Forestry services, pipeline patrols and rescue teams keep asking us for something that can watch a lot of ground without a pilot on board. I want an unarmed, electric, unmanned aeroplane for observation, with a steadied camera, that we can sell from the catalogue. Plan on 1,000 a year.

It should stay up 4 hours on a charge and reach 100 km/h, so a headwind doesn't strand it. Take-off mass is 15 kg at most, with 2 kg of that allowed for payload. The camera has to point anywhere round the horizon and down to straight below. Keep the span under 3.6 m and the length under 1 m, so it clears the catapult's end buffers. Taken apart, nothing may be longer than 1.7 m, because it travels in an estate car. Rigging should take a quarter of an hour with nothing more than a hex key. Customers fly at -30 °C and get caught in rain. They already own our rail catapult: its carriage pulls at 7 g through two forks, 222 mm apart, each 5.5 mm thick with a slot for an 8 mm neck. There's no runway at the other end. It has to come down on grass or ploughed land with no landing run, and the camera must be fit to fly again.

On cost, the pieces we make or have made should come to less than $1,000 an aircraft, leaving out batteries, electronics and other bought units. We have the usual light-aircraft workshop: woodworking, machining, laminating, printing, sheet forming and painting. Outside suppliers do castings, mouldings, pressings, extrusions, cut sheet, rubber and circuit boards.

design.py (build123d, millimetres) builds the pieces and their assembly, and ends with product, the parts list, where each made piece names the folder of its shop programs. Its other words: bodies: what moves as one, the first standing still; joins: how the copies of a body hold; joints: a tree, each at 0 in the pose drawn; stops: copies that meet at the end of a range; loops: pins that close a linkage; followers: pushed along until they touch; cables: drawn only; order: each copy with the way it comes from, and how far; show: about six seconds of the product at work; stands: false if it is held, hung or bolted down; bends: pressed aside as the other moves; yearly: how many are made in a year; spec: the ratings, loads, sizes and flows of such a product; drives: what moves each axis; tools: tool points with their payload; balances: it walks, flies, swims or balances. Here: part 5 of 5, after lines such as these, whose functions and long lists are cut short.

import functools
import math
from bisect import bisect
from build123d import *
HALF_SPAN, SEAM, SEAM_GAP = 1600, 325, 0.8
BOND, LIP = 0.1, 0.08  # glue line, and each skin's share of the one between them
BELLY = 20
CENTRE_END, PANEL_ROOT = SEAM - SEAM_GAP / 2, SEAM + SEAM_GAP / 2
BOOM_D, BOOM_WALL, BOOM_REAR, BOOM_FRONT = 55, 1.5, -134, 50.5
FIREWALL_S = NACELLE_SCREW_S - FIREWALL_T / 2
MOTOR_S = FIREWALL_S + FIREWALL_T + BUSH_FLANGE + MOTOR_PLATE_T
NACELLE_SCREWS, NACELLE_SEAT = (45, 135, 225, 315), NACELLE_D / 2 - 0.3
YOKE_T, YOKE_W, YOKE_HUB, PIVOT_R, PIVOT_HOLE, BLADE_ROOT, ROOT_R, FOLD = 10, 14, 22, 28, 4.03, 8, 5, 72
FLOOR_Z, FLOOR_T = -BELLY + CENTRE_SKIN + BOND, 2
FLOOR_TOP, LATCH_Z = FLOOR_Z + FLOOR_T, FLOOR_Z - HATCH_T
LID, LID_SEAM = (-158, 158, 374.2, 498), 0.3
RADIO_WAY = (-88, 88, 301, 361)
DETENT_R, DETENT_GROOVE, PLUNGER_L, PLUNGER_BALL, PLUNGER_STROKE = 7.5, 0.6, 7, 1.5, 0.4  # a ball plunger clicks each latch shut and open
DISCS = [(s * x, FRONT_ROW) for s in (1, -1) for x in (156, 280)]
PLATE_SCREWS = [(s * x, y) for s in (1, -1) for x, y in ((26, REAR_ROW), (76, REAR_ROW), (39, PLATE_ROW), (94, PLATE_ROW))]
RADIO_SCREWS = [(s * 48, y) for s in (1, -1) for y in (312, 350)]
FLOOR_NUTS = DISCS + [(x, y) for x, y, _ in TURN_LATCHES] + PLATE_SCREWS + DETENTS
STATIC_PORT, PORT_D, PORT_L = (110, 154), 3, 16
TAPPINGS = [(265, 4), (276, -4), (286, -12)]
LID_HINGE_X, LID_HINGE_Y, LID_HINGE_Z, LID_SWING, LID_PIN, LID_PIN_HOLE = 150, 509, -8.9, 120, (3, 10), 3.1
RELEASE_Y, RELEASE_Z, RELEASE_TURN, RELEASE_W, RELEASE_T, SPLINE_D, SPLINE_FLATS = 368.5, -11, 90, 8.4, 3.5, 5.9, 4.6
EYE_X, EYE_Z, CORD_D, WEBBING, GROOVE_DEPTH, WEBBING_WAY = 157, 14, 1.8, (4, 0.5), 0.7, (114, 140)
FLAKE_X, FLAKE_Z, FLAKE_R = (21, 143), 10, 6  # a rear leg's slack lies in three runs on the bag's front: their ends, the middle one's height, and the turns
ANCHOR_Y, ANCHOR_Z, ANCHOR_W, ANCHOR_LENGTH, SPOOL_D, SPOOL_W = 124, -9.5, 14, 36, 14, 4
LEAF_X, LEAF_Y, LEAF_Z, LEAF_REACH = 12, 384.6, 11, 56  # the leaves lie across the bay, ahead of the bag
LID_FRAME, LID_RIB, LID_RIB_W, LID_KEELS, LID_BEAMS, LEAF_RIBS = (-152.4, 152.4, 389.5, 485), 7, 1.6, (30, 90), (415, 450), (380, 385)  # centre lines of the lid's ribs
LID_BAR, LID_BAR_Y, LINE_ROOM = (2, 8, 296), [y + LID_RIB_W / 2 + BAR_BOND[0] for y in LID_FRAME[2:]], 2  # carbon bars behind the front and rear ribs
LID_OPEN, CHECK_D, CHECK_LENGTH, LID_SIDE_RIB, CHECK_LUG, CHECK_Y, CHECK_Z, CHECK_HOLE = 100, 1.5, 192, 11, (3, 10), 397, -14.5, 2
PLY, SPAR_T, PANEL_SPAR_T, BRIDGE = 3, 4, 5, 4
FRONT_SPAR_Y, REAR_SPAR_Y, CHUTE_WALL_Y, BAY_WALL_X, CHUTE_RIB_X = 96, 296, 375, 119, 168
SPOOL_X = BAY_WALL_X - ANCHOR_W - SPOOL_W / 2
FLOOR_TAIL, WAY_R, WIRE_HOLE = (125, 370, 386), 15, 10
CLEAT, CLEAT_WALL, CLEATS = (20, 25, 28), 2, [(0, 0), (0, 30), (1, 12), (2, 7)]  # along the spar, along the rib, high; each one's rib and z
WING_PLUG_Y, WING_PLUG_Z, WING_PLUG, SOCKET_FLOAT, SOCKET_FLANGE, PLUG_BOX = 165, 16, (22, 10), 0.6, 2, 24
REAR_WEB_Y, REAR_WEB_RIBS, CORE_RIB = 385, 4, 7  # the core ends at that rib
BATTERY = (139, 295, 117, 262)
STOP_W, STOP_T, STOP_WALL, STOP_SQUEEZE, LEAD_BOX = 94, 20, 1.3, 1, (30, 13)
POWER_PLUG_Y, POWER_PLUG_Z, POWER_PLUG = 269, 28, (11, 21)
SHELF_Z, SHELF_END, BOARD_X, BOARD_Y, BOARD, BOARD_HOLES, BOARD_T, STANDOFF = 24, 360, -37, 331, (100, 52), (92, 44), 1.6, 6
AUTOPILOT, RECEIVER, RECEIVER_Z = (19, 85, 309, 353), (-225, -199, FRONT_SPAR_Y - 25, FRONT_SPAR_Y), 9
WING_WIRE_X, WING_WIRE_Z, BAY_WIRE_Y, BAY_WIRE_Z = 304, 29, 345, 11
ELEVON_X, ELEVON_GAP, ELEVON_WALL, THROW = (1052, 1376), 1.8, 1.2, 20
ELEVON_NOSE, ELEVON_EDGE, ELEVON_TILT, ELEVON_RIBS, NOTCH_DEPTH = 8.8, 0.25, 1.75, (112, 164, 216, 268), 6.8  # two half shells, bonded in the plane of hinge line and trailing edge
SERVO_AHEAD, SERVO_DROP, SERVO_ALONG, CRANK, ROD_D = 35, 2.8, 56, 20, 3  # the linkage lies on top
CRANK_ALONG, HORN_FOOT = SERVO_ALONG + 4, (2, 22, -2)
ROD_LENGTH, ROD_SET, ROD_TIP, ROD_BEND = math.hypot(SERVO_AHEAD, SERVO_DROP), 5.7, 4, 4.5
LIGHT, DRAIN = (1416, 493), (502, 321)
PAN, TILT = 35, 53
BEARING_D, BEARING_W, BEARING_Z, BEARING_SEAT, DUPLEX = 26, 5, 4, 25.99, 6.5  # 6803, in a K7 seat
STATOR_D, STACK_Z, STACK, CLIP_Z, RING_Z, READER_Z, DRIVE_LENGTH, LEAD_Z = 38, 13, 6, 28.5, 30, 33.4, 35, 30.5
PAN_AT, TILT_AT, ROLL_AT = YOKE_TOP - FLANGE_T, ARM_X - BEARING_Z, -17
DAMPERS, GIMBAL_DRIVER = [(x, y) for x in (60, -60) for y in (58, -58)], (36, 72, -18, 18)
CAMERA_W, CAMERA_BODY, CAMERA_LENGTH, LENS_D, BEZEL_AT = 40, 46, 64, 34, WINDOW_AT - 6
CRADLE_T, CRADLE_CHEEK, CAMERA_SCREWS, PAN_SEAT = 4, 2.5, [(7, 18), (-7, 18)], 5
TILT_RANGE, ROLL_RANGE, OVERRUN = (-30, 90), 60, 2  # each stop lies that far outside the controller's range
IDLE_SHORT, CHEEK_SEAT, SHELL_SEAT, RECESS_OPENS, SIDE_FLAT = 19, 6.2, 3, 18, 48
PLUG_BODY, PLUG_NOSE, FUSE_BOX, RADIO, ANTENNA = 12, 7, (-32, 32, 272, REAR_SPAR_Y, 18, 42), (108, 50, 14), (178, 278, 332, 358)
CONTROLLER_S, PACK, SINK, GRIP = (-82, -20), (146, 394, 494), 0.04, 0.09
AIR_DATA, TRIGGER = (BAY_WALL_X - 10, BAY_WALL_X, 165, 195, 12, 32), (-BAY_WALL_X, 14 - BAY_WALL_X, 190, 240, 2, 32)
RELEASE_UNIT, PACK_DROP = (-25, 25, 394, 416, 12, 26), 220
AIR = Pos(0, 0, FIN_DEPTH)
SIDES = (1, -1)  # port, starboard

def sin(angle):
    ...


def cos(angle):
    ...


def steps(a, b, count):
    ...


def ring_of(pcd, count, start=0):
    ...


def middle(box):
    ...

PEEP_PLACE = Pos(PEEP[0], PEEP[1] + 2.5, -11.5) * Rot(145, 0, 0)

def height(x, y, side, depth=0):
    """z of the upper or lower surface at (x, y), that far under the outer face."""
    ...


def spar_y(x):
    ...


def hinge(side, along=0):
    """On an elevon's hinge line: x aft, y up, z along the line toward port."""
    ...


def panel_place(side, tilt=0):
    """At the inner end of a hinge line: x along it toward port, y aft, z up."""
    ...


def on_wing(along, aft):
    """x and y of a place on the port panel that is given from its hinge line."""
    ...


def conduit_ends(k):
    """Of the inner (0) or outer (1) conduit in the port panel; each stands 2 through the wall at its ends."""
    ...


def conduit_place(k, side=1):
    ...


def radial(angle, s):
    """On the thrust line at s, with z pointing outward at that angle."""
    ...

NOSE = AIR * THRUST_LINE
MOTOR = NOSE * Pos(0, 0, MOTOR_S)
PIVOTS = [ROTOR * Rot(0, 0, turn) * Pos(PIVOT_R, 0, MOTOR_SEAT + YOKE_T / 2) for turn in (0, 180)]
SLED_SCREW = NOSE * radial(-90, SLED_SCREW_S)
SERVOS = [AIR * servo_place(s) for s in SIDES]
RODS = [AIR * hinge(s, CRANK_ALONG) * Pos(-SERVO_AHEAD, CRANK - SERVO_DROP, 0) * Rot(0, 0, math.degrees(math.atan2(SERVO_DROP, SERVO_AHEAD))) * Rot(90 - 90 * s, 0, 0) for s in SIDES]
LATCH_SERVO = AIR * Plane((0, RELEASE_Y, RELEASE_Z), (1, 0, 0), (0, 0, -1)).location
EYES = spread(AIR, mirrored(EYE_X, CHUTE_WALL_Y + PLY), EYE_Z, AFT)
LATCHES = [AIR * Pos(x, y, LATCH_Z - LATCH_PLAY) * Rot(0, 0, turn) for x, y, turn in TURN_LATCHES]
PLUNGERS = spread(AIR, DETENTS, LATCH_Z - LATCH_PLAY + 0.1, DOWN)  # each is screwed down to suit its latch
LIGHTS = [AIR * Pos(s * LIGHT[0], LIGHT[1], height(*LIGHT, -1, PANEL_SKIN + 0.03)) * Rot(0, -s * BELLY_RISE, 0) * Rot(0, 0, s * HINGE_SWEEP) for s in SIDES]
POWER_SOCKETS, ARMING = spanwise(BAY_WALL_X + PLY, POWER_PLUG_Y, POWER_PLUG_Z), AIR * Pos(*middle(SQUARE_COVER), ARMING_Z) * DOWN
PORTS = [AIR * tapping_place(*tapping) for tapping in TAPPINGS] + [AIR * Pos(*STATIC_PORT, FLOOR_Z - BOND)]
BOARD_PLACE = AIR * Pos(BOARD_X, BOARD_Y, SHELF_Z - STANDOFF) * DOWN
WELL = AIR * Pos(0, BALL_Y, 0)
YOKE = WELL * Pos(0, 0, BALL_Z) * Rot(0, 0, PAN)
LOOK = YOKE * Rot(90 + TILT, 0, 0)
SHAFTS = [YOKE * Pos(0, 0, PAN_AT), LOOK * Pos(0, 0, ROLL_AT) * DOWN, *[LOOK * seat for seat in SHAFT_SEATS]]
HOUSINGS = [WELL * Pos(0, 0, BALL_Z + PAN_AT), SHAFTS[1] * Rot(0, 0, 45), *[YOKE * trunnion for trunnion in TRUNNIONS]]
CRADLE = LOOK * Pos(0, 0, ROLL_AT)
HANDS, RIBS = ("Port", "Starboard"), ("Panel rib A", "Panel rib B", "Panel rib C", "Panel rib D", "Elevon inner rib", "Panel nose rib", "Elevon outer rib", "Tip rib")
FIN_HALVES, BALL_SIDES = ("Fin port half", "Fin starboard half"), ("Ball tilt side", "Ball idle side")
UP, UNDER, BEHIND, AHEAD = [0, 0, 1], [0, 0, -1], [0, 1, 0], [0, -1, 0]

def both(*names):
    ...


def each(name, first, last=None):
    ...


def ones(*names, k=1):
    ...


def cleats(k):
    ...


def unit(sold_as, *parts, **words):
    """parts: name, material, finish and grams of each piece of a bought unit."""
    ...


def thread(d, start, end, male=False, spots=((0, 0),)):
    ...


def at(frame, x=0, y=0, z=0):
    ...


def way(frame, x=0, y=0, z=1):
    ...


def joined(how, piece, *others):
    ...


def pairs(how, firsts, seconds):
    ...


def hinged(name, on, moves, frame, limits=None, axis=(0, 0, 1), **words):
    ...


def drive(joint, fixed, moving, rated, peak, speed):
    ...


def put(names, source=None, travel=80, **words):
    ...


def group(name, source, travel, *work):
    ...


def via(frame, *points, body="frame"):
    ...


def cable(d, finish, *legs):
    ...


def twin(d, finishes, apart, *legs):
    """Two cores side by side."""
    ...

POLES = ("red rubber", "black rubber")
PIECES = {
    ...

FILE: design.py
    **unit("webbing strap 25 mm, hook and loop", ("Battery strap", "fabric", "black fabric", 12), flexible=True),
    **unit("webbing 15 mm, self-adhesive ends", ("Lifting ribbon", "fabric", "red fabric", 3), flexible=True),
    **unit("XT90 panel socket, 90 A, keyed", ("Power socket", "PA6", "yellow plastic", 7)),
    **unit("XT90 cable plug, 90 A, keyed", ("Battery plug", "PA6", "yellow plastic", 8)),
    **unit("QS8 panel socket, 110 A, keyed; it takes no XT90", ("Arming socket", "PA6", "black plastic", 14)),
    **unit("QS8 anti-spark loop plug, 110 A: the arming switch", ("Arming plug", "PA6", "red plastic", 16)),
    **unit("9-way keyed panel socket, 5 A", ("Wing socket", "PA6", "black plastic", 5)),
    **unit("9-way keyed panel plug, 5 A", ("Wing plug", "PA6", "black plastic", 5)),
    **unit("fuse box with a 100 A and a 5 A fuse side by side, and a sensor of voltage and current, 30 V", ("Fuse box", "PA6", "black plastic", 70)),
    **unit("autopilot with inertial sensors and two separate servo rails, 5 V 2.5 W", ("Autopilot", "aluminium", "dark grey paint", 75)),
    **unit("air data unit: airspeed, incidence and barometric height from three nose tappings and a static port, four hose barbs, 5 V 0.1 W", ("Air data unit", "ABS", "black plastic", 10)),
    **unit("parachute trigger with its own protected lithium cell, thermistor and 5 V charger; servo output 6 V 3 A", ("Parachute trigger", "ABS", "orange plastic", 35)),
    **unit("data and video radio, 12 V 8 W", ("Radio", "aluminium", "aluminium", 130), threads=thread(3, 0, 6, spots=[(x, y - middle(RADIO_WAY)[1]) for x, y in RADIO_SCREWS])),
    **unit("flat antenna 100 x 26, self-adhesive", ("Antenna", "FR4", "green", 14)),
    **unit("satellite receiver with compass, 5 V 0.3 W", ("Satellite receiver", "ceramic", "grey plastic", 16)),
    **unit("board camera 14 x 14, 5 V 0.6 W", ("Forward camera", "ABS", "black plastic", 5)),
    **unit("clear polycarbonate film disc 13 x 0.25, with an adhesive rim", ("Forward window", "PC", "clear", 0.04), flexible=True),
    **unit("LED navigation light, 6 V 1 W", ("Navigation light", "PC", "light grey plastic", 2)),
    **unit("annular parachute 2.4 m, 15 kg at 5 m/s, rigged with its bag, a 0.4 m pilot chute and a 2 kN ground release",  # the release arms under load, and lets the canopy go at touchdown
           ("Parachute", "fabric", "orange fabric", 465), ("Canopy release", "aluminium", "red paint", 30)),
    **unit("frameless torque motor 38 x 6, bore 17, 12 V, 0.1 N m", ("Torque stator", "laminated silicon steel", "steel", 9), ("Torque windings", "copper", "copper", 32), ("Torque rotor", "steel", "nickel", 14)),
    **unit("magnetic encoder ring and reader 28, bore 17, absolute, 5 V", ("Encoder ring", "steel", "dark grey paint", 7), ("Encoder reader", "FR4", "green", 4)),
    **unit("capsule slip ring 12.4, 18 ways, 2 A", ("Slip ring stator", "PA6", "black plastic", 6), ("Slip ring rotor", "PA6", "black plastic", 1.5)),
    **unit("three-axis brushless gimbal driver, 12 V 2 A in all, 1.5 A peak a motor, with a serial command port and a video socket", ("Gimbal driver", "aluminium", "black paint", 22)),
    **unit("inertial sensor 10 x 10, 5 V", ("Inertial sensor", "FR4", "green", 1)),
    **unit("zoom camera block 40 x 40 x 64 with Ethernet, 12 V 3 W", ("Camera", "aluminium", "black paint", 180),
           threads=[{"male": False, "d": 3, "pitch": 0.5, "from": [x, s * CAMERA_W / 2, z], "to": [x, s * (CAMERA_W / 2 - 7), z]} for s in SIDES for x, z in CAMERA_SCREWS]),
    **unit("coated glass window 41 x 2", ("Window", "glass", "#1a2440 plastic", 7)),
}

BODIES = {
    "frame": [],
    "rotor": ones("Motor can", "Motor bell", "Motor hub", "Motor shaft", "Propeller yoke", "Propeller washer", "Propeller nut") + each("Blade bolt", 1, 2) + each("Blade washer", 1, 2) + each("Blade nut", 1, 2),
    "latch": ones("Parachute latch", "Latch spline", "Spline screw"),
    "lid": ones("Parachute lid") + each("Lid bar", 1, 2) + each("Bar bond", 1, 4) + each("Lid arm", 1, 2),
    "pack": ones("Parachute", "Canopy release"),
    "yoke": ones("Yoke bridge", "Drive shaft", "Wave washer", "Torque rotor", "Circlip", "Encoder ring", "Slip ring rotor", "Tilt housing", "Idle housing")
    + ones("Torque stator", "Torque windings", "Encoder reader", k=3) + each("Bearing inner ring", 1, 2) + each("Bearing outer ring", 5, 6) + each("Bridge screw", 1, 3) + each("Stop pin", 1, 2)
    + each("Housing screw", 5, 12) + each("Yoke arm", 1, 2) + each("Cheek", 1, 2) + each("Arm insert", 1, 4) + each("Arm screw", 1, 4) + each("Cheek screw", 1, 4)
    + each("Arm dowel", 1, 4) + each("Cheek seal", 1, 2),
    "ball": ones("Ball rear shell", *BALL_SIDES, "Ball front shell", "Shell seal", "Tilt shaft", "Idle shaft", "Idle liner", "Wave spring", "Balance ring", "Window bezel", "Window") + ones("Torque rotor", "Encoder ring", k=3)
    + ones("Drive housing", "Lead grommet", "Torque stator", "Torque windings", "Encoder reader", k=2) + each("Bearing inner ring", 5, 6) + each("Bearing outer ring", 3, 4) + each("Flange screw", 1, 6)
    + each("Flange insert", 1, 6) + each("Roll screw", 1, 2) + each("Stop bush", 1, 2) + each("Stop screw", 1, 2) + each("Roll insert", 1, 4) + each("Shell insert", 1, 6) + each("Shell screw", 1, 6),
    "camera": ones("Camera", "Camera cradle", "Roll liner", "Inertial sensor") + ones("Drive shaft", "Wave washer", "Torque rotor", "Circlip", "Encoder ring", k=2) + each("Bearing inner ring", 3, 4)
    + each("Cradle screw", 1, 3) + each("Camera screw", 1, 4),
    **{f"turn latch {k}": [f"Turn latch-{k}"] for k in range(1, len(LATCHES) + 1)},
    **{f"detent {k}": [f"Plunger ball-{k}"] for k in range(1, len(LATCHES) + 1)},
}
# In the field the hatches come off once their latches are turned, and the panels and fins pull out; they are listed as parts of the frame
JOINTS = [
    hinged("propeller", "frame", "rotor", MOTOR),
    hinged("pan", "frame", "yoke", HOUSINGS[0]),
    hinged("tilt", "yoke", "ball", YOKE, [angle - TILT for angle in TILT_RANGE], (1, 0, 0)),
    hinged("roll", "ball", "camera", LOOK, [-ROLL_RANGE, ROLL_RANGE]),
    hinged("parachute latch", "frame", "latch", LATCH_SERVO, [0, RELEASE_TURN]),
    hinged("parachute lid", "frame", "lid", AIR * Pos(0, LID_HINGE_Y, LID_HINGE_Z), [0, LID_SWING], (1, 0, 0), after={"parachute latch": RELEASE_TURN}, holds_by=ones("Parachute latch", "Parachute lid")),
    {"name": "parachute drop", "type": "slide", "on": "frame", "moves": "pack", "at": at(AIR, 0, sum(PACK[1:]) / 2), "axis": UNDER, "range": [0, PACK_DROP], "loose": True,
     "after": {"parachute latch": RELEASE_TURN, "parachute lid": LID_OPEN}},  # the bag only lies on the lid
    *[hinged(f"turn latch {k}", "frame", f"turn latch {k}", latch, holds_by=ones("Plunger ball", "Turn latch", k=k)) for k, latch in enumerate(LATCHES, 1)],
    *[{"name": f"detent {k}", "type": "slide", "on": "frame", "moves": f"detent {k}", "at": at(plunger), "axis": UP, "range": [0, PLUNGER_STROKE]} for k, plunger in enumerate(PLUNGERS, 1)],
]
FOLLOWERS = [{"joint": f"detent {k}", "between": ones("Plunger ball", "Turn latch", k=k), "toward": -1} for k in range(1, len(LATCHES) + 1)]
DRIVES = [
    drive("propeller", "Motor base-1", "Motor shaft-1", 1.2, 2, 7000 * 6),  # 0.025 N m an ampere, 81 A
    *[drive(joint, f"Torque stator-{k}", f"Torque rotor-{k}", 0.1, 0.14, speed) for k, joint, speed in ((1, "pan", 120), (2, "roll", 60), (3, "tilt", 120))],
    drive("parachute latch", "Latch servo-1", "Latch spline-1", 0.4, 1, 400),
]
STOPS, LOOPS = [], []
# The bays are not watertight: cooling air comes in through the nose boom, and they drain through the belly's seams
JOINS = [
    *joined("glue", "Centre lower skin-1", *ones("Centre upper skin", "Floor", "Front spar", "Arming well", "Forward window", "Boom collar", *both("long cover", "rear cover", "centre tape")), *each("Pressure port", 2, 3),
            *[copy for name in ("Root rib", "Nose rib", "Parachute rib", "Lid hinge rib", "Hole liner", "Front ridge", "Rear ridge") for copy in each(name, 1, 2)]),
    *joined("glue", "Centre upper skin-1", *ones("Front spar", "Rear spar", "Parachute wall", "Boom collar", "Pressure port", *both("centre tape")), "Tray rib-2", "Tray rib-4",
            *[copy for name in ("Root rib", "Bay wall", "Nose rib", "Parachute rib", "Lid hinge rib", "Hole liner") for copy in each(name, 1, 2)]),
    *joined("glue", "Floor-1", *ones("Front spar", "Rear spar", "Parachute wall"), *each("Bay wall", 1, 2), *each("Stud block", 1, 2), *each("Anchor block", 1, 2), *each("Front battery stop", 1, 2), "Pressure port-4",
            *each("Chafe block", 1, 2)),
    *joined("glue", "Parachute lid-1", *each("Lid arm", 1, 2), *each("Bar bond", 1, 4)), *joined("glue", "Lid bar-1", *each("Bar bond", 1, 2)), *joined("glue", "Lid bar-2", *each("Bar bond", 3, 4)),
    *joined("press", "Floor-1", *each("Floor nut", 1, len(FLOOR_NUTS))),
    *joined("glue", "Rear spar-1", "Avionics shelf-1", "Fuse box-1", *each("Stud block", 1, 2), *each("Sleeve saddle", 1, 4), *each("Rear battery stop", 1, 2)),
    *joined("press", "Avionics shelf-1", *each("Board standoff", 1, 4)),
    *joined("glue", "Autopilot pad-1", "Avionics shelf-1", "Autopilot-1"), ["Front spar-1", "Satellite receiver-1", "glue"], ["Forward camera mount-1", "Forward camera-1", "glue"],
    ["Arming well-1", "Square cover-1", "snap"], ["Arming well-1", "Arming socket-1", "glue"], ["Bay wall-1", "Air data unit-1", "glue"], ["Bay wall-2", "Parachute trigger-1", "glue"],
    ["Parachute wall-1", "Spring block-1", "glue"], *joined("press", "Spring block-1", *each("Spring insert", 1, 2)), *joined("press", "Latch frame-1", *each("Frame insert", 1, 2)),
    ["Arming socket-1", "Arming plug-1", "press"],  # this plug and the batteries' hold by their sprung contacts, and are pulled by hand
    *joined("glue", "Boom saddle-1", "Boom pin-1", *each("Nose rib", 1, 2)),
    *joined("glue", "Nose boom-1", *ones("Front spar", "Boom saddle", "Boom collar")), ["Controller sled-1", "Motor controller-1", "glue"], ["Controller sled-1", "Sled insert-1", "press"],
    *joined("glue", "Camera well-1", "Camera hatch-1", "Well seal-1"), *joined("press", "Camera well-1", *each("Damper insert", 1, 4), *each("Snubber insert", 1, 4)), ["Gimbal plate-1", "Gimbal driver-1", "glue"],
    *pairs("glue", each("Snubber washer", 1, 4), each("Snubber buffer", 1, 4)), *pairs("glue", each("Yoke arm", 1, 2), each("Cheek seal", 1, 2)),
    *joined("glue", "Ball rear shell-1", *ones(*BALL_SIDES)), *joined("glue", "Shell seal-1", *ones("Ball rear shell", *BALL_SIDES)),
    *joined("press", "Yoke bridge-1", *each("Arm insert", 1, 4), *each("Arm dowel", 1, 4)), *pairs("press", each("Yoke arm", 1, 2), each("Stop pin", 1, 2)),
    *joined("press", "Ball tilt side-1", *each("Flange insert", 1, 3)), *joined("press", "Ball idle side-1", *each("Flange insert", 4, 6)),
    *joined("press", "Ball rear shell-1", *each("Roll insert", 1, 4), *each("Shell insert", 1, 6)),
    # The outer rings go in to their shoulders with retaining compound; the inner rings are only a push fit, so that they can be preloaded
    *pairs("press", each("Bearing outer ring", 1, 6), ["Drive housing-1"] * 2 + ["Drive housing-2"] * 2 + ones("Tilt housing", "Idle housing")),
    *pairs("press", each("Bearing inner ring", 1, 6), ["Drive shaft-1"] * 2 + ["Drive shaft-2"] * 2 + ones("Tilt shaft", "Idle shaft")),
    *pairs("glue", each("Torque stator", 1, 3), each("Drive housing", 1, 2) + ["Tilt housing-1"]), *pairs("glue", each("Torque rotor", 1, 3), each("Drive shaft", 1, 2) + ["Tilt shaft-1"]),
    *pairs("glue", each("Encoder reader", 1, 3), each("Drive housing", 1, 2) + ["Idle housing-1"]), *pairs("glue", each("Encoder ring", 1, 3), each("Drive shaft", 1, 2) + ["Idle shaft-1"]),
    *pairs("snap", each("Circlip", 1, 2), each("Drive shaft", 1, 2)), *pairs("glue", each("Lead grommet", 1, 2), each("Drive housing", 1, 2)),
    ["Slip ring stator-1", "Encoder reader-1", "glue"], ["Slip ring rotor-1", "Drive shaft-1", "glue"], ["Roll liner-1", "Drive shaft-2", "glue"], ["Idle liner-1", "Idle shaft-1", "glue"],
    *joined("glue", "Window bezel-1", "Ball front shell-1", "Window-1"), ["Ball front shell-1", "Balance ring-1", "glue"], ["Camera cradle-1", "Inertial sensor-1", "glue"],
]
for k, (side, hand) in enumerate(zip(SIDES, HANDS), 1):
    name, upper, lower = hand.lower(), f"{hand} upper skin-1", f"{hand} lower skin-1"
    frames = ones("Panel spar", "Rear web", "Panel root rib", *RIBS, k=k)
    BODIES |= {f"{name} blade": [f"Blade-{k}"], f"{name} servo arm": [f"Servo arm-{k}"], f"{name} rod": [f"Pushrod-{k}", *each("Rod keeper", 2 * k - 1, 2 * k)],
               f"{name} elevon": [f"{hand} elevon top-1", f"{hand} elevon bottom-1", f"Elevon horn-{k}", *each("Hinge pin", 2 * k - 1, 2 * k)]}
    JOINTS += [hinged(f"{name} blade fold", "rotor", f"{name} blade", PIVOTS[k - 1], [0, FOLD], (0, 1, 0), holds_by="load"),
               hinged(f"{name} servo", "frame", f"{name} servo arm", AIR * hinge(side, CRANK_ALONG) * Pos(-SERVO_AHEAD, -SERVO_DROP, 0), [-THROW, THROW]),
               hinged(f"{name} rod", f"{name} servo arm", f"{name} rod", RODS[k - 1]),
               hinged(f"{name} elevon", "frame", f"{name} elevon", AIR * hinge(side, CRANK_ALONG))]
    LOOPS += [{"between": [f"{name} rod", f"{name} elevon"], "at": at(RODS[k - 1], ROD_LENGTH), "axis": way(RODS[k - 1])}]
    DRIVES += [drive(f"{name} servo", f"Elevon servo-{k}", f"Servo arm-{k}", 0.4, 1, 400)]
    STOPS += [{"joint": f"{name} blade fold", "at": angle, "between": [f"Blade-{k}", "Propeller yoke-1"]} for angle in (0, FOLD)]
    JOINS += [
        *joined("glue", f"Root rib-{k}", *ones("Front spar", "Rear spar", "Parachute wall"), *ones("Pin doubler", "Joiner sleeve", "Fin socket", "Socket pad", "Socket retainer", k=k), *each("Tray rib", 2 * k - 1, 2 * k)),
        *joined("glue", f"Bay wall-{k}", *ones("Front spar", "Rear spar", "Parachute wall", "Avionics shelf"), *ones("Joiner sleeve", "Stud block", "Anchor block", "Power socket", k=k), *each("Tray rib", 2 * k - 1, 2 * k)),
        *joined("glue", "Parachute wall-1", *ones("Parachute rib", "Chafe block", k=k)), [f"Nose rib-{k}", "Front spar-1", "glue"], [f"Anchor block-{k}", "Front spar-1", "glue"],
        [f"Socket pad-{k}", f"Wing socket-{k}", "glue"], [f"Rear battery stop-{k}", f"Hatch lifter-{k}", "glue"], [f"Battery-{k}", f"Lifting ribbon-{k}", "glue"],
        *[[skin, f"{hand} {name}-1", "glue"] for skin in (lower, upper) for name in ("nose tape", "core", "servo well")], [f"Servo frame-{k}", f"Panel spar-{k}", "glue"],
        *joined("glue", f"{hand} servo well-1", *ones("Panel spar", "Inner conduit", "Outer conduit", k=k)), *joined("glue", f"Plug box-{k}", *ones("Wing plug", "Inner conduit", k=k)),
        *[[cleat, member, "glue"] for cleat, (rib, _) in zip(cleats(k), CLEATS) for member in (frames[0], frames[2 + rib])],
        *joined("glue", f"Battery tray-{k}", f"Battery pad-{k}", *each("Tray rib", 2 * k - 1, 2 * k)), *joined("glue", f"Joiner sleeve-{k}", *each("Sleeve saddle", 2 * k - 1, 2 * k)),
        [f"Battery strap-{k}", f"Battery-{k}", "tie"], [f"Battery strap-{k}", f"Battery tray-{k}", "glue"], [f"Power socket-{k}", f"Battery plug-{k}", "press"],
        [f"Antenna-{k}", f"{hand} long cover-1", "glue"], [f"Lid pin-{k}", f"Lid hinge rib-{k}", "glue"],
        *joined("snap", f"Fin socket-{k}", *ones(*FIN_HALVES, k=k)), *joined("glue", *ones(*FIN_HALVES, k=k)),
        *joined("glue", lower, upper, f"Lower spar cap-{k}", *frames[1:], *ones(f"{hand} wing cover", f"{hand} tip cover"), *ones("Servo frame", "Navigation light", k=k)),
        *joined("glue", upper, f"Upper spar cap-{k}", *frames[1:]), *joined("glue", f"Joiner doubler-{k}", *ones("Panel rib B", "Joiner", k=k)),
        *joined("glue", f"Panel spar-{k}", *frames[2:], *ones("Upper spar cap", "Lower spar cap", k=k), *each("Hinge bracket", 2 * k - 1, 2 * k)), *joined("glue", f"Joiner-{k}", *frames[2:5]),
        *joined("glue", f"Rear web-{k}", *frames[2:2 + REAR_WEB_RIBS]),
        *joined("glue", f"Panel root rib-{k}", f"Pin doubler-{k + 2}", *ones("Lock tongue", "Plug box", "Rain strip", k=k)), [f"Incidence pin-{k}", f"Pin doubler-{k + 2}", "glue"], [f"Lock tongue-{k}", f"Tongue nut-{k}", "press"],
        *joined("glue", *BODIES[f"{name} elevon"]), *joined("glue", f"{hand} elevon bottom-1", *each("Hinge pin", 2 * k - 1, 2 * k)), *joined("clamp", f"Pushrod-{k}", *BODIES[f"{name} rod"][1:]),
        *pairs("glue", each("Hinge bracket", 2 * k - 1, 2 * k), each("Hinge bush", 2 * k - 1, 2 * k)),
    ]


# ---------------------------------------------------------------- order of assembly
def outboard(k):
    return [SIDES[k - 1], 0, 0]


def inboard(k):
    return [-SIDES[k - 1], 0, 0]


def centre_frame():
    work = [put("Floor-1"), put(each("Floor nut", 1, len(FLOOR_NUTS)) + each("Stud block", 1, 2) + each("Front battery stop", 1, 2), UP, 30),
            put(each("Plunger body", 1, len(LATCHES)) + each("Plunger ball", 1, len(LATCHES)), UNDER, 30), put("Rear spar-1", UP),
            put(["Fuse box-1", *each("Rear battery stop", 1, 2)], UP), put(each("Hatch lifter", 1, 2), UNDER, 40), *group("shelf", BEHIND, 100, put("Avionics shelf-1"), put(each("Board standoff", 1, 4), UNDER, 20))]
    for k in (1, 2):
        work += group(f"bay wall {k}", UP, 100, put(f"Bay wall-{k}"), put([f"Anchor block-{k}", ("Air data unit-1", "Parachute trigger-1")[k - 1]], inboard(k), 20), put(f"Bridle spool-{k}", inboard(k), 20),
                      put(f"Anchor bolt-{k}", inboard(k), 40), put(f"Anchor washer-{k}", outboard(k), 20), put(f"Anchor nut-{k}", outboard(k), 20))
    work += [put(each("Sleeve saddle", 1, 4), UP), put("Pressure port-4", UP)]
    work += [put("Power socket-1", path=[[-20, 0, 0], [0, 0, 90]]), put("Power socket-2", path=[[20, 0, 0], [0, 0, 90]]), put("Front spar-1", AHEAD, 30), put(each("Nose rib", 1, 2), AHEAD), put("Boom saddle-1", AHEAD)]
    leaves = [put(f"{name}-{k}", outboard(k), 50) for k in (1, 2) for name in ("Spring insert", "Lid spring", "Spring screw")]
    work += group("parachute wall", BEHIND, 60, put("Parachute wall-1"), *group("leaves", BEHIND, 30, put("Spring block-1"), *leaves), put(each("Riser eye", 1, 2), BEHIND, 30),
                  put(each("Eye washer", 1, 2), AHEAD, 20), put(each("Eye nut", 1, 2), AHEAD, 20))
    work += [put(each("Parachute rib", 1, 2) + each("Chafe block", 1, 2), BEHIND, 60)]
    for k in (1, 2):
        work += group(f"tray {k}", outboard(k), 220, put(f"Battery tray-{k}"), put(f"Battery pad-{k}", UNDER, 10), put(each("Tray rib", 2 * k - 1, 2 * k), UP, 10))
        work += group(f"root {k}", outboard(k), 40, put(f"Root rib-{k}"), put(ones("Pin doubler", "Fin socket", "Socket pad", k=k), inboard(k), 30), put(f"Wing socket-{k}", inboard(k), 30),
                      put(f"Socket retainer-{k}", inboard(k), 30))
        work += [put(f"Joiner sleeve-{k}", outboard(k), 220)]
    return work


def wing_panel(k):
    side, hand, line = SIDES[k - 1], HANDS[k - 1], hinge(SIDES[k - 1])
    along, back = way(line, z=side), way(line, z=-side)
    return [put(f"{hand} lower skin-1"), put(ones(f"{hand} wing cover", f"{hand} tip cover") + ones("Navigation light", k=k), UP, 40), put(f"Lower spar cap-{k}", UP),
            put(ones("Panel spar", "Rear web", k=k), UP), put(f"Servo frame-{k}", UP, 40), put(f"{hand} nose tape-1", UP, 40),
            *group(f"panel root {k}", UP, 100, put(f"Panel root rib-{k}"), put(f"Lock tongue-{k}", outboard(k), 40), put(f"Tongue nut-{k}", UP, 10),
                   put([f"Pin doubler-{k + 2}", f"Plug box-{k}"], outboard(k), 30), put(ones("Incidence pin", "Rain strip", k=k), inboard(k), 40)),
            put(ones(*RIBS[:5], RIBS[-1], k=k), UP),
            *group(f"outer wire way {k}", UP, 80, put(f"{hand} servo well-1"), put(f"Outer conduit-{k}", along, 20), put(f"Panel nose rib-{k}", along, 200), put(f"Elevon outer rib-{k}", along, 20)),
            put(f"Inner conduit-{k}", way(conduit_place(0, side), z=-1), 780),  # through the plug box; both conduits hold a draw string
            *[put(cleat, UP) for cleat in cleats(k)], put(ones("Joiner doubler", "Upper spar cap", k=k), UP), put(f"Joiner-{k}", inboard(k), 300),
            put(f"{hand} core-1", in_place="poured"), put(f"{hand} upper skin-1", UP), put(f"Wing plug-{k}", inboard(k), 30),
            *group(f"elevon {k}", BEHIND, 150, put(f"{hand} elevon bottom-1"),
                   *[step for j in (2 * k - 1, 2 * k) for step in group(f"bracket {j}", UP, 30, put(f"Hinge bracket-{j}"), put(f"Hinge bush-{j}", along, 10), put(f"Hinge pin-{j}", along, 20))],
                   put(f"{hand} elevon top-1", way(panel_place(side, ELEVON_TILT)), 30), put(f"Elevon horn-{k}", UP, 30)),
            put(ones("Elevon servo", "Servo arm", k=k), UP, 40), put(f"Pushrod-{k}", along, 12), put(each("Rod keeper", 2 * k - 1, 2 * k), back, 6),
            put(f"{hand} servo cover-1", UP, 40), put(each("Servo screw", 2 * k - 1, 2 * k), UP, 40)]


def bearing(k):
    return ones("Bearing inner ring", "Bearing outer ring", k=k)


def torque_motor(k):
    return ones("Torque stator", "Torque windings", "Torque rotor", k=k)


def encoder(k):
    return ones("Encoder ring", "Encoder reader", k=k)


def direct_drive(k, *carried):
    """Pan (1) or roll (2), built up on its shaft as a unit."""
    out, back = way(SHAFTS[k - 1]), way(SHAFTS[k - 1], z=-1)
    return [put(f"Drive shaft-{k}"),
            *group(f"housing {k}", out, 45, put(f"Drive housing-{k}"), put(bearing(2 * k - 1), back, 20), put(bearing(2 * k), out, 40),
                   put(f"Lead grommet-{k}", way(HOUSINGS[k - 1], 1, 0, 0), 15), *carried),
            put(f"Wave washer-{k}", out, 30), put(torque_motor(k), out, 30), put(f"Circlip-{k}", out, 20), put(encoder(k), out, 20)]


def camera_ball():
    look, ends = way(LOOK), [way(frame) for frame in SHAFTS[2:]]
    work = [put("Ball rear shell-1"), put(each("Roll insert", 1, 4) + each("Shell insert", 1, 6), look, 100), put(ones(*BALL_SIDES), look, 100), put("Shell seal-1", in_place="poured")]
    for k, (name, out) in enumerate(zip(("Tilt", "Idle"), ends), 1):
        work += [put(each("Flange insert", 3 * k - 2, 3 * k), out, 20), put(f"{name} shaft-1", out, 20), put(each("Flange screw", 3 * k - 2, 3 * k), out, 40)]
    work += [put("Wave spring-1", ends[0], 30), put("Idle liner-1", ends[1], 30), *group("roll drive", look, 130, *direct_drive(2), put("Roll liner-1", look, 40))]
    work += [put(each("Roll screw", 1, 2) + each("Stop bush", 1, 2), look, 100), put(each("Stop screw", 1, 2), look, 100)]
    work += group("cradle", look, 100, put("Camera cradle-1"), put("Inertial sensor-1", way(LOOK, 0, -1, 0), 10)) + [put(each("Cradle screw", 1, 3), look, 100), put("Camera-1", look, 100)]
    work += [put(each("Camera screw", 2 * k - 1, 2 * k), way(LOOK, 0, s, 0), 50) for k, s in enumerate(SIDES, 1)]
    work += group("window", look, 70, put("Ball front shell-1"), put("Balance ring-1", way(LOOK, z=-1), 60), *[put(f"{name}-1", look, 20) for name in ("Window bezel", "Window")])
    work += [put(each("Shell screw", 1, 6), look, 70)]
    for k, (name, out) in enumerate(zip(("Tilt", "Idle"), ends), 1):
        work += group(f"arm {k}", out, 40, put(f"{name} housing-1"), put(bearing(4 + k), ends[2 - k], 20), put(f"Yoke arm-{k}", ends[2 - k], 20), put(each("Housing screw", 4 * k + 1, 4 * k + 4) + [f"Stop pin-{k}"], out, 30))
    work += [put(torque_motor(3), ends[0], 30), put(encoder(3), ends[1], 20)]
    work += group("pan drive", UP, 60, *direct_drive(1, put("Gimbal plate-1", UNDER, 20), put(each("Housing screw", 1, 4) + ["Gimbal driver-1"], UP, 40)), put(ones("Slip ring stator", "Slip ring rotor"), UP, 40),
                  *group("bridge", UNDER, 30, put("Yoke bridge-1"), put(each("Arm insert", 1, 2), ends[0], 20), put(each("Arm insert", 3, 4), ends[1], 20)), put(each("Bridge screw", 1, 3), UNDER, 40))
    for k, out in enumerate(ends, 1):
        work += [*[put(each(name, 2 * k - 1, 2 * k), out, 70) for name in ("Arm dowel", "Arm screw")], put(f"Cheek seal-{k}", out, 70), put(f"Cheek-{k}", out, 70), put(each("Cheek screw", 2 * k - 1, 2 * k), out, 70)]
    work += group("well", UNDER, 160, put("Camera hatch-1"), put("Camera well-1", UP, 20), put(each("Damper insert", 1, 4) + each("Snubber insert", 1, 4) + ["Well seal-1"], UP, 20), put(each("Damper", 1, 4), UP, 20))
    return work + [put(each(name, 1, 4), UP, 40) for name in ("Damper screw", "Snubber sleeve", "Snubber buffer", "Snubber washer", "Snubber screw")]


FORWARD, REARWARD = way(NOSE), way(NOSE, z=-1)
ORDER = [
    put("Centre lower skin-1"), put(ones("Arming well", "Forward window", *both("long cover", "rear cover")), UP, 40), put(ones(*both("centre tape")), UP, 40), put(each("Antenna", 1, 2) + ["Arming socket-1"], UP, 40),
    put(each("Front ridge", 1, 2) + each("Rear ridge", 1, 2), UNDER, 10), put("Boom collar-1", FORWARD, 40),
    *[step for k in (1, 2) for step in group(f"lid hinge {k}", UP, 40, put(f"Lid hinge rib-{k}"), put(f"Lid pin-{k}", outboard(k), 30), put(f"Lid arm-{k}", inboard(k), 20))], put(each("Hole liner", 1, 2), UP, 40),
    *group("centre frame", UP, 110, *centre_frame()), put("Nose boom-1", FORWARD, 160), put("Boom pin-1", way(NOSE, 0, 1, 0), 20),
    put("Centre upper skin-1", UP, 100), *[put(f"Pressure port-{k}", way(port, z=-1), 30) for k, port in enumerate(PORTS[:-1], 1)],
    # From here on everything goes in, and can come out, through the hatches
    {"group": "forward camera", "steps": [put("Forward camera mount-1"), put("Forward camera-1", way(PEEP_PLACE), 30)]},
    put("@forward camera", path=[[0, 0, 21], [15, 0, 0], [0, 95, 0], [0, 0, -80]]), put(each("Mount screw", 1, 2), UNDER, 30),
    put("Satellite receiver-1", path=[[-42, 0, 0], [0, 60, 0], [0, 0, -90]]),
    {"group": "latch drive", "steps": [put("Latch frame-1"), put(each("Frame insert", 1, 2), BEHIND, 10), put(ones("Latch servo", "Latch spline"), AHEAD, 20), put(each("Latch servo screw", 1, 2), AHEAD, 20)]},
    put("@latch drive", path=[[0, 0, -1], [-12, 0, 0], [0, -30, 0], [0, 0, -70]]), put(each("Frame screw", 1, 2), BEHIND, 20),
    *group("controller", FORWARD, 160, put("Controller sled-1"), put("Sled insert-1", way(SLED_SCREW), 10), put("Motor controller-1", way(NOSE, 0, 1, 0), 20)), put("Sled screw-1", way(SLED_SCREW), 20),

    *group("motor mount", FORWARD, 40, put("Firewall-1"), put(each("Motor bush", 1, 4), REARWARD, 20), put(each("Motor bush", 5, 8), FORWARD, 20), put(each("Bush sleeve", 1, 4), FORWARD, 20),
           *group("motor", FORWARD, 20, put(ones("Motor base", "Motor windings", "Motor can", "Motor bell", "Motor hub", "Motor shaft")), put("Motor plate-1", REARWARD, 10), put(each("Motor screw", 1, 4), REARWARD, 20)),
           put(each("Bush washer", 1, 4), REARWARD, 10), put(each("Bush screw", 1, 4), REARWARD, 30)),
    put("Nacelle-1", FORWARD, 170), *[put(f"Nacelle screw-{k}", way(NOSE * radial(angle, 0)), 30) for k, angle in enumerate(NACELLE_SCREWS, 1)],
    *group("propeller", FORWARD, 40, put("Propeller yoke-1"), *[step for k, pivot in enumerate(PIVOTS, 1) for step in (
        put(f"Blade-{k}", way(pivot, 1, 0, 0), 30), put(f"Blade bolt-{k}", way(pivot, 0, 1, 0), 30), *[put(f"Blade {name}-{k}", way(pivot, 0, -1, 0), 20) for name in ("washer", "nut")])]),
    put("Propeller washer-1", FORWARD, 30), put("Propeller nut-1", FORWARD, 30),
    put(ones("Power board", "Autopilot pad"), UNDER), put(each("Board screw", 1, 4) + ["Autopilot-1"], UNDER),
    *group("radio", UNDER, 50, put("Radio plate-1"), put("Radio-1", UP, 10), put(each("Radio screw", 1, 4), UNDER, 20)),
    put(BODIES["pack"], UNDER, PACK_DROP),
    *group("lid", UNDER, 40, put("Parachute lid-1"), put(each("Bar bond", 1, 4), in_place="poured"), put(each("Lid bar", 1, 2), UP, 20)),  # shimmed flush in its opening while it is bonded to the arms
    put(each("Plate screw", 1, len(PLATE_SCREWS)) + each("Launch stud", 1, 2) + ["Parachute latch-1"], UNDER, 40), put("Spline screw-1", UNDER, 40),
    *group("camera ball", UNDER, 100, *camera_ball()),
    # Each pack is plugged in on its long lead while its bay is empty, and then goes in
    *[put(f"Battery plug-{k}", path=[[36 * side, 0, 0], [0, -5, 0], [0, 0, -90]]) for k, side in enumerate(SIDES, 1)],
    *[step for k in (1, 2) for step in group(f"battery {k}", UNDER, 100, put(f"Battery-{k}"), put(f"Lifting ribbon-{k}", UNDER, 50))], *[put(f"Battery strap-{k}", in_place="tied") for k in (1, 2)],
    put(each("Battery hatch", 1, 2), UNDER, 30), put(each("Hatch disc", 1, len(DISCS)) + each("Turn latch", 1, len(LATCHES)), UNDER, 30),
    put(each("Latch sleeve", 1, len(LATCHES)), UNDER, 30), put(each("Hatch screw", 1, len(DISCS + LATCHES)), UNDER, 30),
    *[step for k in (1, 2) for step in group(f"{HANDS[k - 1].lower()} panel", outboard(k), 220, *wing_panel(k))],
    put(each("Wing lock screw", 1, 2), UNDER, 30), *[step for k in (1, 2) for step in group(f"fin {k}", UNDER, 60, put(f"Fin port half-{k}"), put(f"Fin starboard half-{k}", [-1, 0, 0], 20))],
    put("Arming plug-1", UNDER, 40), put("Square cover-1", UNDER, 30),
]


# ---------------------------------------------------------------- wiring
def side_cables(side):
    def air(*points):
        return via(AIR, *[(side * x, y, z) for x, y, z in points])

    def conduit_way(j, aft=0):
        start, end = conduit_ends(j)
        return [tuple(start + (end - start) * share + (0, aft, 0)) for share in (0, 0.02, 0.5, 0.98, 1)]

    def half_turn(x, z, bulge):
        return [(x + bulge * FLAKE_R * sin(angle), z - FLAKE_R * cos(angle)) for angle in steps(0, 180, 4)]

    k, socket_back = SIDES.index(side), BAY_WALL_X + PLY - PLUG_BODY
    over_servo = [(*on_wing(along, aft), z) for along, aft, z in ((21, -51, 8), (32, -51, 9), (58, -51, 9), (70, -44, 7), (76, -32, 4.8))]
    spar_hole = (LIGHT[0], spar_y(LIGHT[0]), (height(LIGHT[0], spar_y(LIGHT[0]), 1) + height(LIGHT[0], spar_y(LIGHT[0]), -1)) / 2)
    plug_back, from_autopilot = PANEL_ROOT + PLUG_BODY, [(AUTOPILOT[1], BAY_WIRE_Y, 15)] if side > 0 else [(-AUTOPILOT[0], BAY_WIRE_Y, 8), (-10, BAY_WIRE_Y + 3, 3), (14, BAY_WIRE_Y + 3, -1), (90, BAY_WIRE_Y + 3, 0)]
    to_release = via(AIR, (side * 40, PACK[1] - 3, 21), (side * 20, RELEASE_UNIT[2], 20), body="pack")
    slack_x, slack_y = LID[1] + 3, CHECK_Y + CHECK_LENGTH / 2 - 8.5
    (inner, outer), low, high = FLAKE_X, FLAKE_Z - 2 * FLAKE_R, FLAKE_Z + 2 * FLAKE_R
    flakes = [(outer, low + FLAKE_R / 2), (outer - 2 * FLAKE_R, low), (inner + FLAKE_R, low), *half_turn(inner, FLAKE_Z - FLAKE_R, -1), (inner + FLAKE_R, FLAKE_Z),
              (outer - FLAKE_R, FLAKE_Z), *half_turn(outer, FLAKE_Z + FLAKE_R, 1), (outer - FLAKE_R, high), (LEAF_REACH + FLAKE_R, high), (LEAF_REACH, high)]
    return [
        *twin(5, POLES, (0, 0, 5.4), air((middle(BATTERY)[0] + LEAD_BOX[0] / 2, POWER_PLUG_Y, POWER_PLUG_Z), (270, 267, 24), (288, 279, 30), (272, 291, 38), (205, 289, 38), (170, 277, 31),
                                         (150, POWER_PLUG_Y, POWER_PLUG_Z), (BAY_WALL_X + PLY + PLUG_BODY, POWER_PLUG_Y, POWER_PLUG_Z))),  # 250 long: it reaches a pack that lies beside its bay
        *twin(5, POLES, (0, 0, 5.4), air((socket_back, POWER_PLUG_Y, POWER_PLUG_Z), (95, POWER_PLUG_Y, POWER_PLUG_Z), (48, 284, 35), (FUSE_BOX[1], 284, 35))),
        cable(4, "black fabric", air(*from_autopilot, (BAY_WALL_X, BAY_WIRE_Y, 15), (270, BAY_WIRE_Y, 25), (298, 330, WING_WIRE_Z), (WING_WIRE_X, REAR_SPAR_Y, WING_WIRE_Z), (301, 230, 22),
                                     (300, 180, WING_PLUG_Z), (305, WING_PLUG_Y + 3, WING_PLUG_Z), (CENTRE_END - PLUG_BODY, WING_PLUG_Y, WING_PLUG_Z))),
        cable(3, "black fabric", air((plug_back, WING_PLUG_Y - 2, WING_PLUG_Z), *conduit_way(0, -1.2)), via(SERVOS[k], (-14, 0, -35.5))),
        cable(2, "black rubber", air((plug_back, WING_PLUG_Y + 2, WING_PLUG_Z), *conduit_way(0, 1.6), *over_servo, *conduit_way(1),
                                     (LIGHT[0] - 12, spar_hole[1] - 17, 4.3), (LIGHT[0], spar_hole[1] - 8, 3.5), spar_hole), via(LIGHTS[k], (0, -6, 2))),
        cable(2.5, "black rubber", air((RADIO[0] / 2, BAY_WIRE_Y, -11), (90, BAY_WIRE_Y, -4), (BAY_WALL_X, BAY_WIRE_Y, 6), (150, BAY_WIRE_Y, -6), (ANTENNA[0], BAY_WIRE_Y, -16))),
        # The bridle's four legs meet at the canopy release. A rear leg is braided high-modulus polyethylene line, 1.8 mm, 3.5 kN, which stands chafe; it is spliced at each end
        # It is 425 long, so that the four legs meet over the centre of mass and the wing hangs level. Its slack lies behind the leaves and the floor's edge, and falls with the bag
        cable(CORD_D, "yellow fabric", via(EYES[k], (0, 0, 14)), air(*[(x, PACK[1] - 0.6 * CORD_D, z) for x, z in flakes]), to_release),
        # A check cord is braided nylon, 1.5 mm, 600 N, which stretches 5% at 100 N. It is 192 long between its stitched loops, and its slack lies beside the bag
        cable(CHECK_D, "white fabric", via(EYES[k], (0, 2, 13)), air((slack_x, CHECK_Y - 3, EYE_Z - 3), (slack_x, CHECK_Y + 10, 10), (slack_x, slack_y - 8, 6), (slack_x, slack_y, -2), (slack_x, slack_y - 8, -10), (slack_x, CHECK_Y + 8, CHECK_Z + 1)),
              via(AIR, (side * (LID_FRAME[1] + CHECK_LUG[0]), CHECK_Y, CHECK_Z), body="lid")),
        cable(WEBBING[1], "yellow fabric", air((SPOOL_X, ANCHOR_Y, ANCHOR_Z + 1.2 - SPOOL_D / 2), (SPOOL_X, ANCHOR_Y + 6, FLOOR_Z + 1),
                                               *[(SPOOL_X, y, FLOOR_Z + GROOVE_DEPTH / 2) for y in (WEBBING_WAY[1] - 4, WEBBING_WAY[1], 260, FLOOR_TAIL[2] - 1, FLOOR_TAIL[2] + 0.5)],
                                               (SPOOL_X, FLOOR_TAIL[2] + 2, FLOOR_TOP), (SPOOL_X, FLOOR_TAIL[2] + 2, -5), (85, PACK[1] - 3, 12)), to_release),
    ]


def down_the_yoke(side, y=0):
    """From the slip ring along the bridge, and down behind a cheek."""
    return via(YOKE, *[(side * x, y, z) for x, z in ((2, PAN_AT + 12), (2, PAN_AT + 2), (8, 66), (36, 66), (42.5, 60), (45, 36), (52, 25))], body="yoke")


def into_the_ball(y):
    """On through the idle trunnion, and round the camera to the back of the roll drive."""
    return (down_the_yoke(-1, y) + via(YOKE, (-57, y, 10), (-50, y, 0), body="yoke")
            + via(LOOK, (-34, y, 0), (-28, 4 + y, -3), (-24, 24 + y, -14), (-18, 30 + y, -30), (-10, 24 + y, -50), body="ball"))


def motor_leads(finish, y, z):
    """One phase of each camera motor: pan from the driver, roll and tilt from the slip ring."""
    inward = [(24, y, LEAD_Z + z), (18.5, y, LEAD_Z + z), (15, y, STACK_Z + DUPLEX + STACK + 2.5)]
    return [cable(1, finish, via(WELL, (42, 3 * y, 18), (38, y, 29)), via(HOUSINGS[0], *inward)),
            cable(1, finish, into_the_ball(y + z), via(HOUSINGS[1], (4, -20 + y, DRIVE_LENGTH + 2), (20, y - 10, DRIVE_LENGTH + 1), (28, y, LEAD_Z + z + 2), *inward, body="ball")),
            cable(1, finish, down_the_yoke(1, y + z), via(YOKE, (56, y + z, 19), (TILT_AT + STACK_Z + STACK + 2.5, y + z, 15), body="yoke"))]


# Rails:
#   22.2 V bus: two batteries in parallel, through their plugs to the fuse box. The two fuses stand side by side on it, so a fault of the motor leaves the avionics alive
#   22.2 V, 100 A fuse (the motor takes 81 A at most): the arming plug, the motor controller, the motor's three phases.
#     The arming plug is the stop: it lies under the square cover in the belly, which is uppermost after a landing, 30 outside the propeller's disc and 200 behind it.
#     Pulled, it cuts the propeller, and the aircraft can be checked with it out
#   22.2 V, 5 A fuse (3.8 A at most): the power board, whose four converters each limit their own current
#   12 V, 3 A: radio; gimbal driver, which feeds the pan motor and reads its encoder, and through the slip ring the tilt and roll motors, their encoders, the inertial sensor and the camera
#   6 V, 3 A, one for each wing (2.2 A at most): through its own servo rail of the autopilot and the wing plug to the elevon servo and the light
#   5 V, 1 A: autopilot, which feeds the satellite receiver, the air data unit and the forward camera, and charges the parachute trigger's cell
#   6 V, 3 A from the parachute trigger's own cell: the latch servo alone. It opens on the autopilot's command, or by itself when the autopilot falls silent in flight
# Signals:
#   video and zoom: camera, slip ring, gimbal driver's video socket, Ethernet cable, radio
#   pan, tilt and roll: radio, autopilot, serial cable, gimbal driver
#   to the autopilot: the batteries' voltage and current from the fuse box; airspeed and height from the air data unit, which has a hose to each nose tapping and one to the static port
#   from the autopilot: motor controller and its brake, both elevon servos, parachute trigger
# A sleeved cable holds all the cores of its circuit, and ends in the keyed plug that its unit is sold with; these small plugs are not drawn
CABLES = [
    *side_cables(1), *side_cables(-1),
    *[cable(5, POLES[0], via(AIR, (FUSE_BOX[1], 281 + e, 24), (46 + e / 2, 277 + e, 23), (64 + e, 260 + e / 2, 27), (78 + e, 232, 31), (79 + e, 150, 31), (76 + e, FRONT_SPAR_Y + 2, 24),
                              (87 + e, 79 + e, 23), (130, 73 + e, 24), (205, 70 + 2 * e, 24)), via(ARMING, (0, -2 * e, -PLUG_BODY))) for e in (2.8, -2.8)],  # to the arming socket and back
    *twin(5, POLES, (5.4, 0, 0), via(AIR, (-20, FUSE_BOX[2], 32), (-22, 258, 32), (-40, 215, 32), (-34, 160, 26)), via(NOSE, (-6, -4, BOOM_REAR - 6), (-4, -9, CONTROLLER_S[0] - 15), (-4, -9, CONTROLLER_S[0]))),
    *[cable(4, "black rubber", via(NOSE, (x, y - 9, CONTROLLER_S[1]), (x, y - 8, 0), (x, y - 4, FIREWALL_S - 10), (x, y - 4, MOTOR_S))) for x, y in ring_of(4.8, 3, 90)],
    cable(4, "red rubber", via(AIR, (-16, 284, FUSE_BOX[4]), (-24, 284, 10), (-38, 290, 8), (-44, 299, 6), (-55, 307, -1)), via(BOARD_PLACE, (-28, 20.5, 12.7))),
    cable(5, "black fabric", via(BOARD_PLACE, (44, -6, 9), (47, -6, 15)), via(AIR, (16, 337, 4), (AUTOPILOT[0], 337, 10))),
    cable(3, "black fabric", via(BOARD_PLACE, (-45, -9, 9)), via(AIR, (-81, 338, -4), (-68, 334, -11), (-RADIO[0] / 2, BOARD_Y, -11))),
    cable(3, "black fabric", via(AIR, (AUTOPILOT[0], 315, 7), (8, 315, 0), (-RADIO[0] / 4, 315, FLOOR_Z + RADIO[2]))),
    cable(2.5, "black rubber", via(AIR, (30, AUTOPILOT[3], 8), (24, 358, 0), (10, 359, -1), (-25, 359, -1), (-60, 359, -2), (-80, 356, 0), (-96, 345, 4), (-96, REAR_SPAR_Y, 9), (-100, 270, 12), (-110, TRIGGER[3], 12))),
    *twin(1.5, POLES, (0, 0, 1.6), via(AIR, (-110, TRIGGER[3], 8), (-96, 270, 7), (-91, REAR_SPAR_Y, 7), (-92, 335, 3), (-75, 363, 12), (-50, RELEASE_Y - 4, 20), (-34, RELEASE_Y - 1, 21)),
          via(LATCH_SERVO, (-23, 0, -32))),  # the black one holds the signal's core too
    # The lid's line is 70 long, so the lid's swing draws the pilot chute out. It ends in a break tie of 8 N, renewed at each packing, which parts as the pilot chute fills
    cable(2, "yellow fabric", via(AIR, (0, LID_BAR_Y[0] + LID_BAR[0], 5 - BELLY), *[(x, PACK[1] + y, 4 - BELLY) for x, y in ((-5, 4), (-16, 5), (-20, 10), (-14, 15), (12, 14))], body="lid"),
          via(AIR, (20, PACK[1] + 10, LID_RIB + 0.5 - BELLY), body="pack")),
    cable(4, "black fabric", via(BOARD_PLACE, (44, 9, 9), (46, 14, 15)), via(AIR, (14, 308, 3), (22, 304, 4), (34, 303, 6), (40, 297, 7), (42, 270, 13), (44, 240, 15)), via(WELL, (44, GIMBAL_DRIVER[3], 14))),
    cable(4, "blue rubber", via(WELL, (54, GIMBAL_DRIVER[3], 14)), via(AIR, (52, 240, 15), (48, 270, 13), (46, 297, 5), (46, 309, 1), (44, 320, FLOOR_Z + RADIO[2]))),  # video, to the radio
    cable(2.5, "black rubber", via(WELL, (49, GIMBAL_DRIVER[3], 16)), via(AIR, (48, 240, 18), (45, 270, 17), (42, REAR_SPAR_Y, 12.5), (42, AUTOPILOT[2], 12.5))),  # commands, from the autopilot
    cable(2, "black rubber", via(AIR, (24, 284, FUSE_BOX[4]), (32, 286, 10), (46, 289, 9), (51, REAR_SPAR_Y, 9), (52, AUTOPILOT[2], 9))),  # the batteries' voltage and current
    cable(2, "black rubber", via(AIR, (AUTOPILOT[1], 326, 10), (95, 318, 8), (98, REAR_SPAR_Y, 7), (101, 270, 12), (110, 225, 18), (114, AIR_DATA[3], 20))),
    cable(4, "clear rubber", via(AIR, (*STATIC_PORT, FLOOR_Z - BOND + PORT_L), (111, 156, 8), (114, AIR_DATA[2], 15))),
    *[cable(4, "clear rubber", via(port, (0, 0, PORT_L), (0, 0, PORT_L + 7)), via(AIR, (x - 7, 80, z - 3), (x - 24, 90, z), (200, 91, z), (115, 88, z), (98, 90, z), (94, FRONT_SPAR_Y + 3, z), (100, 135, z + 5),
                                                                                 (114, AIR_DATA[2], z + 7))) for port, (x, _), z in zip(PORTS, TAPPINGS, (13, 18, 23))],
    cable(2, "black rubber", via(AIR, (48, AUTOPILOT[2], 12), (48, REAR_SPAR_Y, 12), (42, 270, 20), (32, 230, 32), (30, 160, 26)), via(NOSE, (8, -4, BOOM_REAR - 6), (8, -9, CONTROLLER_S[0]))),
    cable(3, "black rubber", via(AIR, (38, AUTOPILOT[3], 7), (30, 359, -3), (10, 360, -4), (-25, 360, -4.5), (-62, 360, -5.5), (-82, 355, -4), (-88, 338, -1), (-87, 310, 6), (-87, REAR_SPAR_Y, 9), (-89, 270, 16),
                                 (-92, 200, 16), (-90, FRONT_SPAR_Y + 4, 13), (-104, 83, 13), (-170, 83, 13), (RECEIVER[1], 83, RECEIVER_Z + 4.5))),
    cable(2, "black rubber", via(AIR, (AUTOPILOT[1], 314, 8), (89, 309, 8), (88, REAR_SPAR_Y, 8), (88, 270, 17), (88, 200, 16), (68, FRONT_SPAR_Y, 13), (60, 70, 12)), via(AIR * PEEP_PLACE, (0, 0, -18))),
    *[lead for colour, (y, z) in zip(("red", "black", "yellow"), ring_of(1.3, 3)) for lead in motor_leads(f"{colour} rubber", y, z)],
    cable(2, "black rubber", via(WELL, (48, -8, 18), (46, -8, 36), (34, -6, 46), (20, -4, 44)), via(HOUSINGS[0], (16, -3, DRIVE_LENGTH))),
    cable(3, "black fabric", via(WELL, (54, 8, 18), (52, 8, 38), (32, 4, 54), (8, 0, 51)), via(HOUSINGS[0], (0, 0, DRIVE_LENGTH + 2))),
    cable(1.5, "black rubber", down_the_yoke(-1, 0.8), via(YOKE, (-55, 0.8, 17), (-TILT_AT - DRIVE_LENGTH + IDLE_SHORT, 0.8, 13), body="yoke")),
    cable(2.5, "black rubber", into_the_ball(-0.8), via(LOOK, (0, 6, -57), (0, 0, -50), body="ball"), via(CRADLE, (0, 0, CRADLE_T), body="camera")),  # the camera's power and Ethernet
    cable(1.5, "black rubber", into_the_ball(0.4), via(LOOK, (-6, 18, -55), (-3, 13, ROLL_AT - DRIVE_LENGTH), body="ball")),  # the roll encoder
    cable(1, "black rubber", via(CRADLE, (5, -24, 9), (12, -24, 9), (14.5, -22.5, 9), (15, -CAMERA_W / 2, 9), body="camera")),  # the inertial sensor joins the camera's lead
]

product = {
    "name": "SKAT 350 M observation aircraft",
    "yearly": 1000,
    "pieces": PIECES,
    "bodies": BODIES,
    "joins": JOINS,
    "joints": JOINTS,
    "stops": STOPS,
    "loops": LOOPS,
    "followers": FOLLOWERS,
    "bends": [[spring, "Parachute lid-1"] for spring in each("Lid spring", 1, 2)],
    "drives": DRIVES,
    "tools": [{"on": "Camera well-1", "at": at(WELL, z=FLOOR_Z), "payload_kg": 2}],
    "balances": True,
    "stands": False,  # no undercarriage: the catapult holds it by its studs, and it comes down on its back under the canopy
    "cables": CABLES,
    "order": ORDER,
    "show": [
        {"move": {"propeller": 720, "port servo": THROW, "starboard servo": THROW, "pan": -PAN, "tilt": -TILT}, "seconds": 1.2, "steady": True},
        {"move": {"propeller": 1440, "port servo": -THROW, "starboard servo": THROW, "pan": -150, "tilt": 0, "roll": 45}, "seconds": 1.2, "steady": True},
        {"move": {"propeller": 2160, "port servo": THROW, "starboard servo": -THROW, "pan": 60, "tilt": 90 - TILT, "roll": -45}, "seconds": 1.2, "steady": True},
        {"move": {"propeller": 2520, "port servo": 0, "starboard servo": 0, "pan": 0, "tilt": 0, "roll": 0}, "seconds": 1},
        {"move": {"port blade fold": FOLD, "starboard blade fold": FOLD, "parachute latch": RELEASE_TURN}, "seconds": 0.7},
        {"move": {"parachute lid": LID_OPEN}, "seconds": 0.5},
        {"move": {"parachute drop": PACK_DROP}, "seconds": 0.5},
    ],
    "spec": {"size": [2 * HALF_SPAN, 820, None], "grams": 15000, "volts": 22.2, "watts": 240, "run_hours": 4,
             "loads": [*[{"on": eye, "newtons": share, "way": UNDER} for eye, share in zip(each("Riser eye", 1, 2) + each("Bridle spool", 1, 2), (170, 170, 280, 280))],  # the canopy opens at 6 g
                       {"on": "Bridle spool-1", "newtons": 450, "way": BEHIND},  # at first it pulls aft, on the front legs alone
                       *[{"on": stud, "newtons": 500, "way": AHEAD} for stud in each("Launch stud", 1, 2)],  # the catapult pulls at 7 g
                       *[{"on": stop, "newtons": 182, "way": BEHIND} for stop in each("Rear battery stop", 1, 2)],
                       *[{"on": tray, "newtons": 1325, "way": UP} for tray in each("Battery tray", 1, 2)],  # it lands on its back at 5 m/s, and stops within 25: 51 g
                       *[{"on": washer, "newtons": 240, "way": UP} for washer in each("Snubber washer", 1, 4)],  # the camera's share of that, doubled by the snubbers' gap
                       *[{"on": f"Socket retainer-{k}", "newtons": 30, "way": inboard(k)} for k in (1, 2)]]},  # a wing plug mates
}
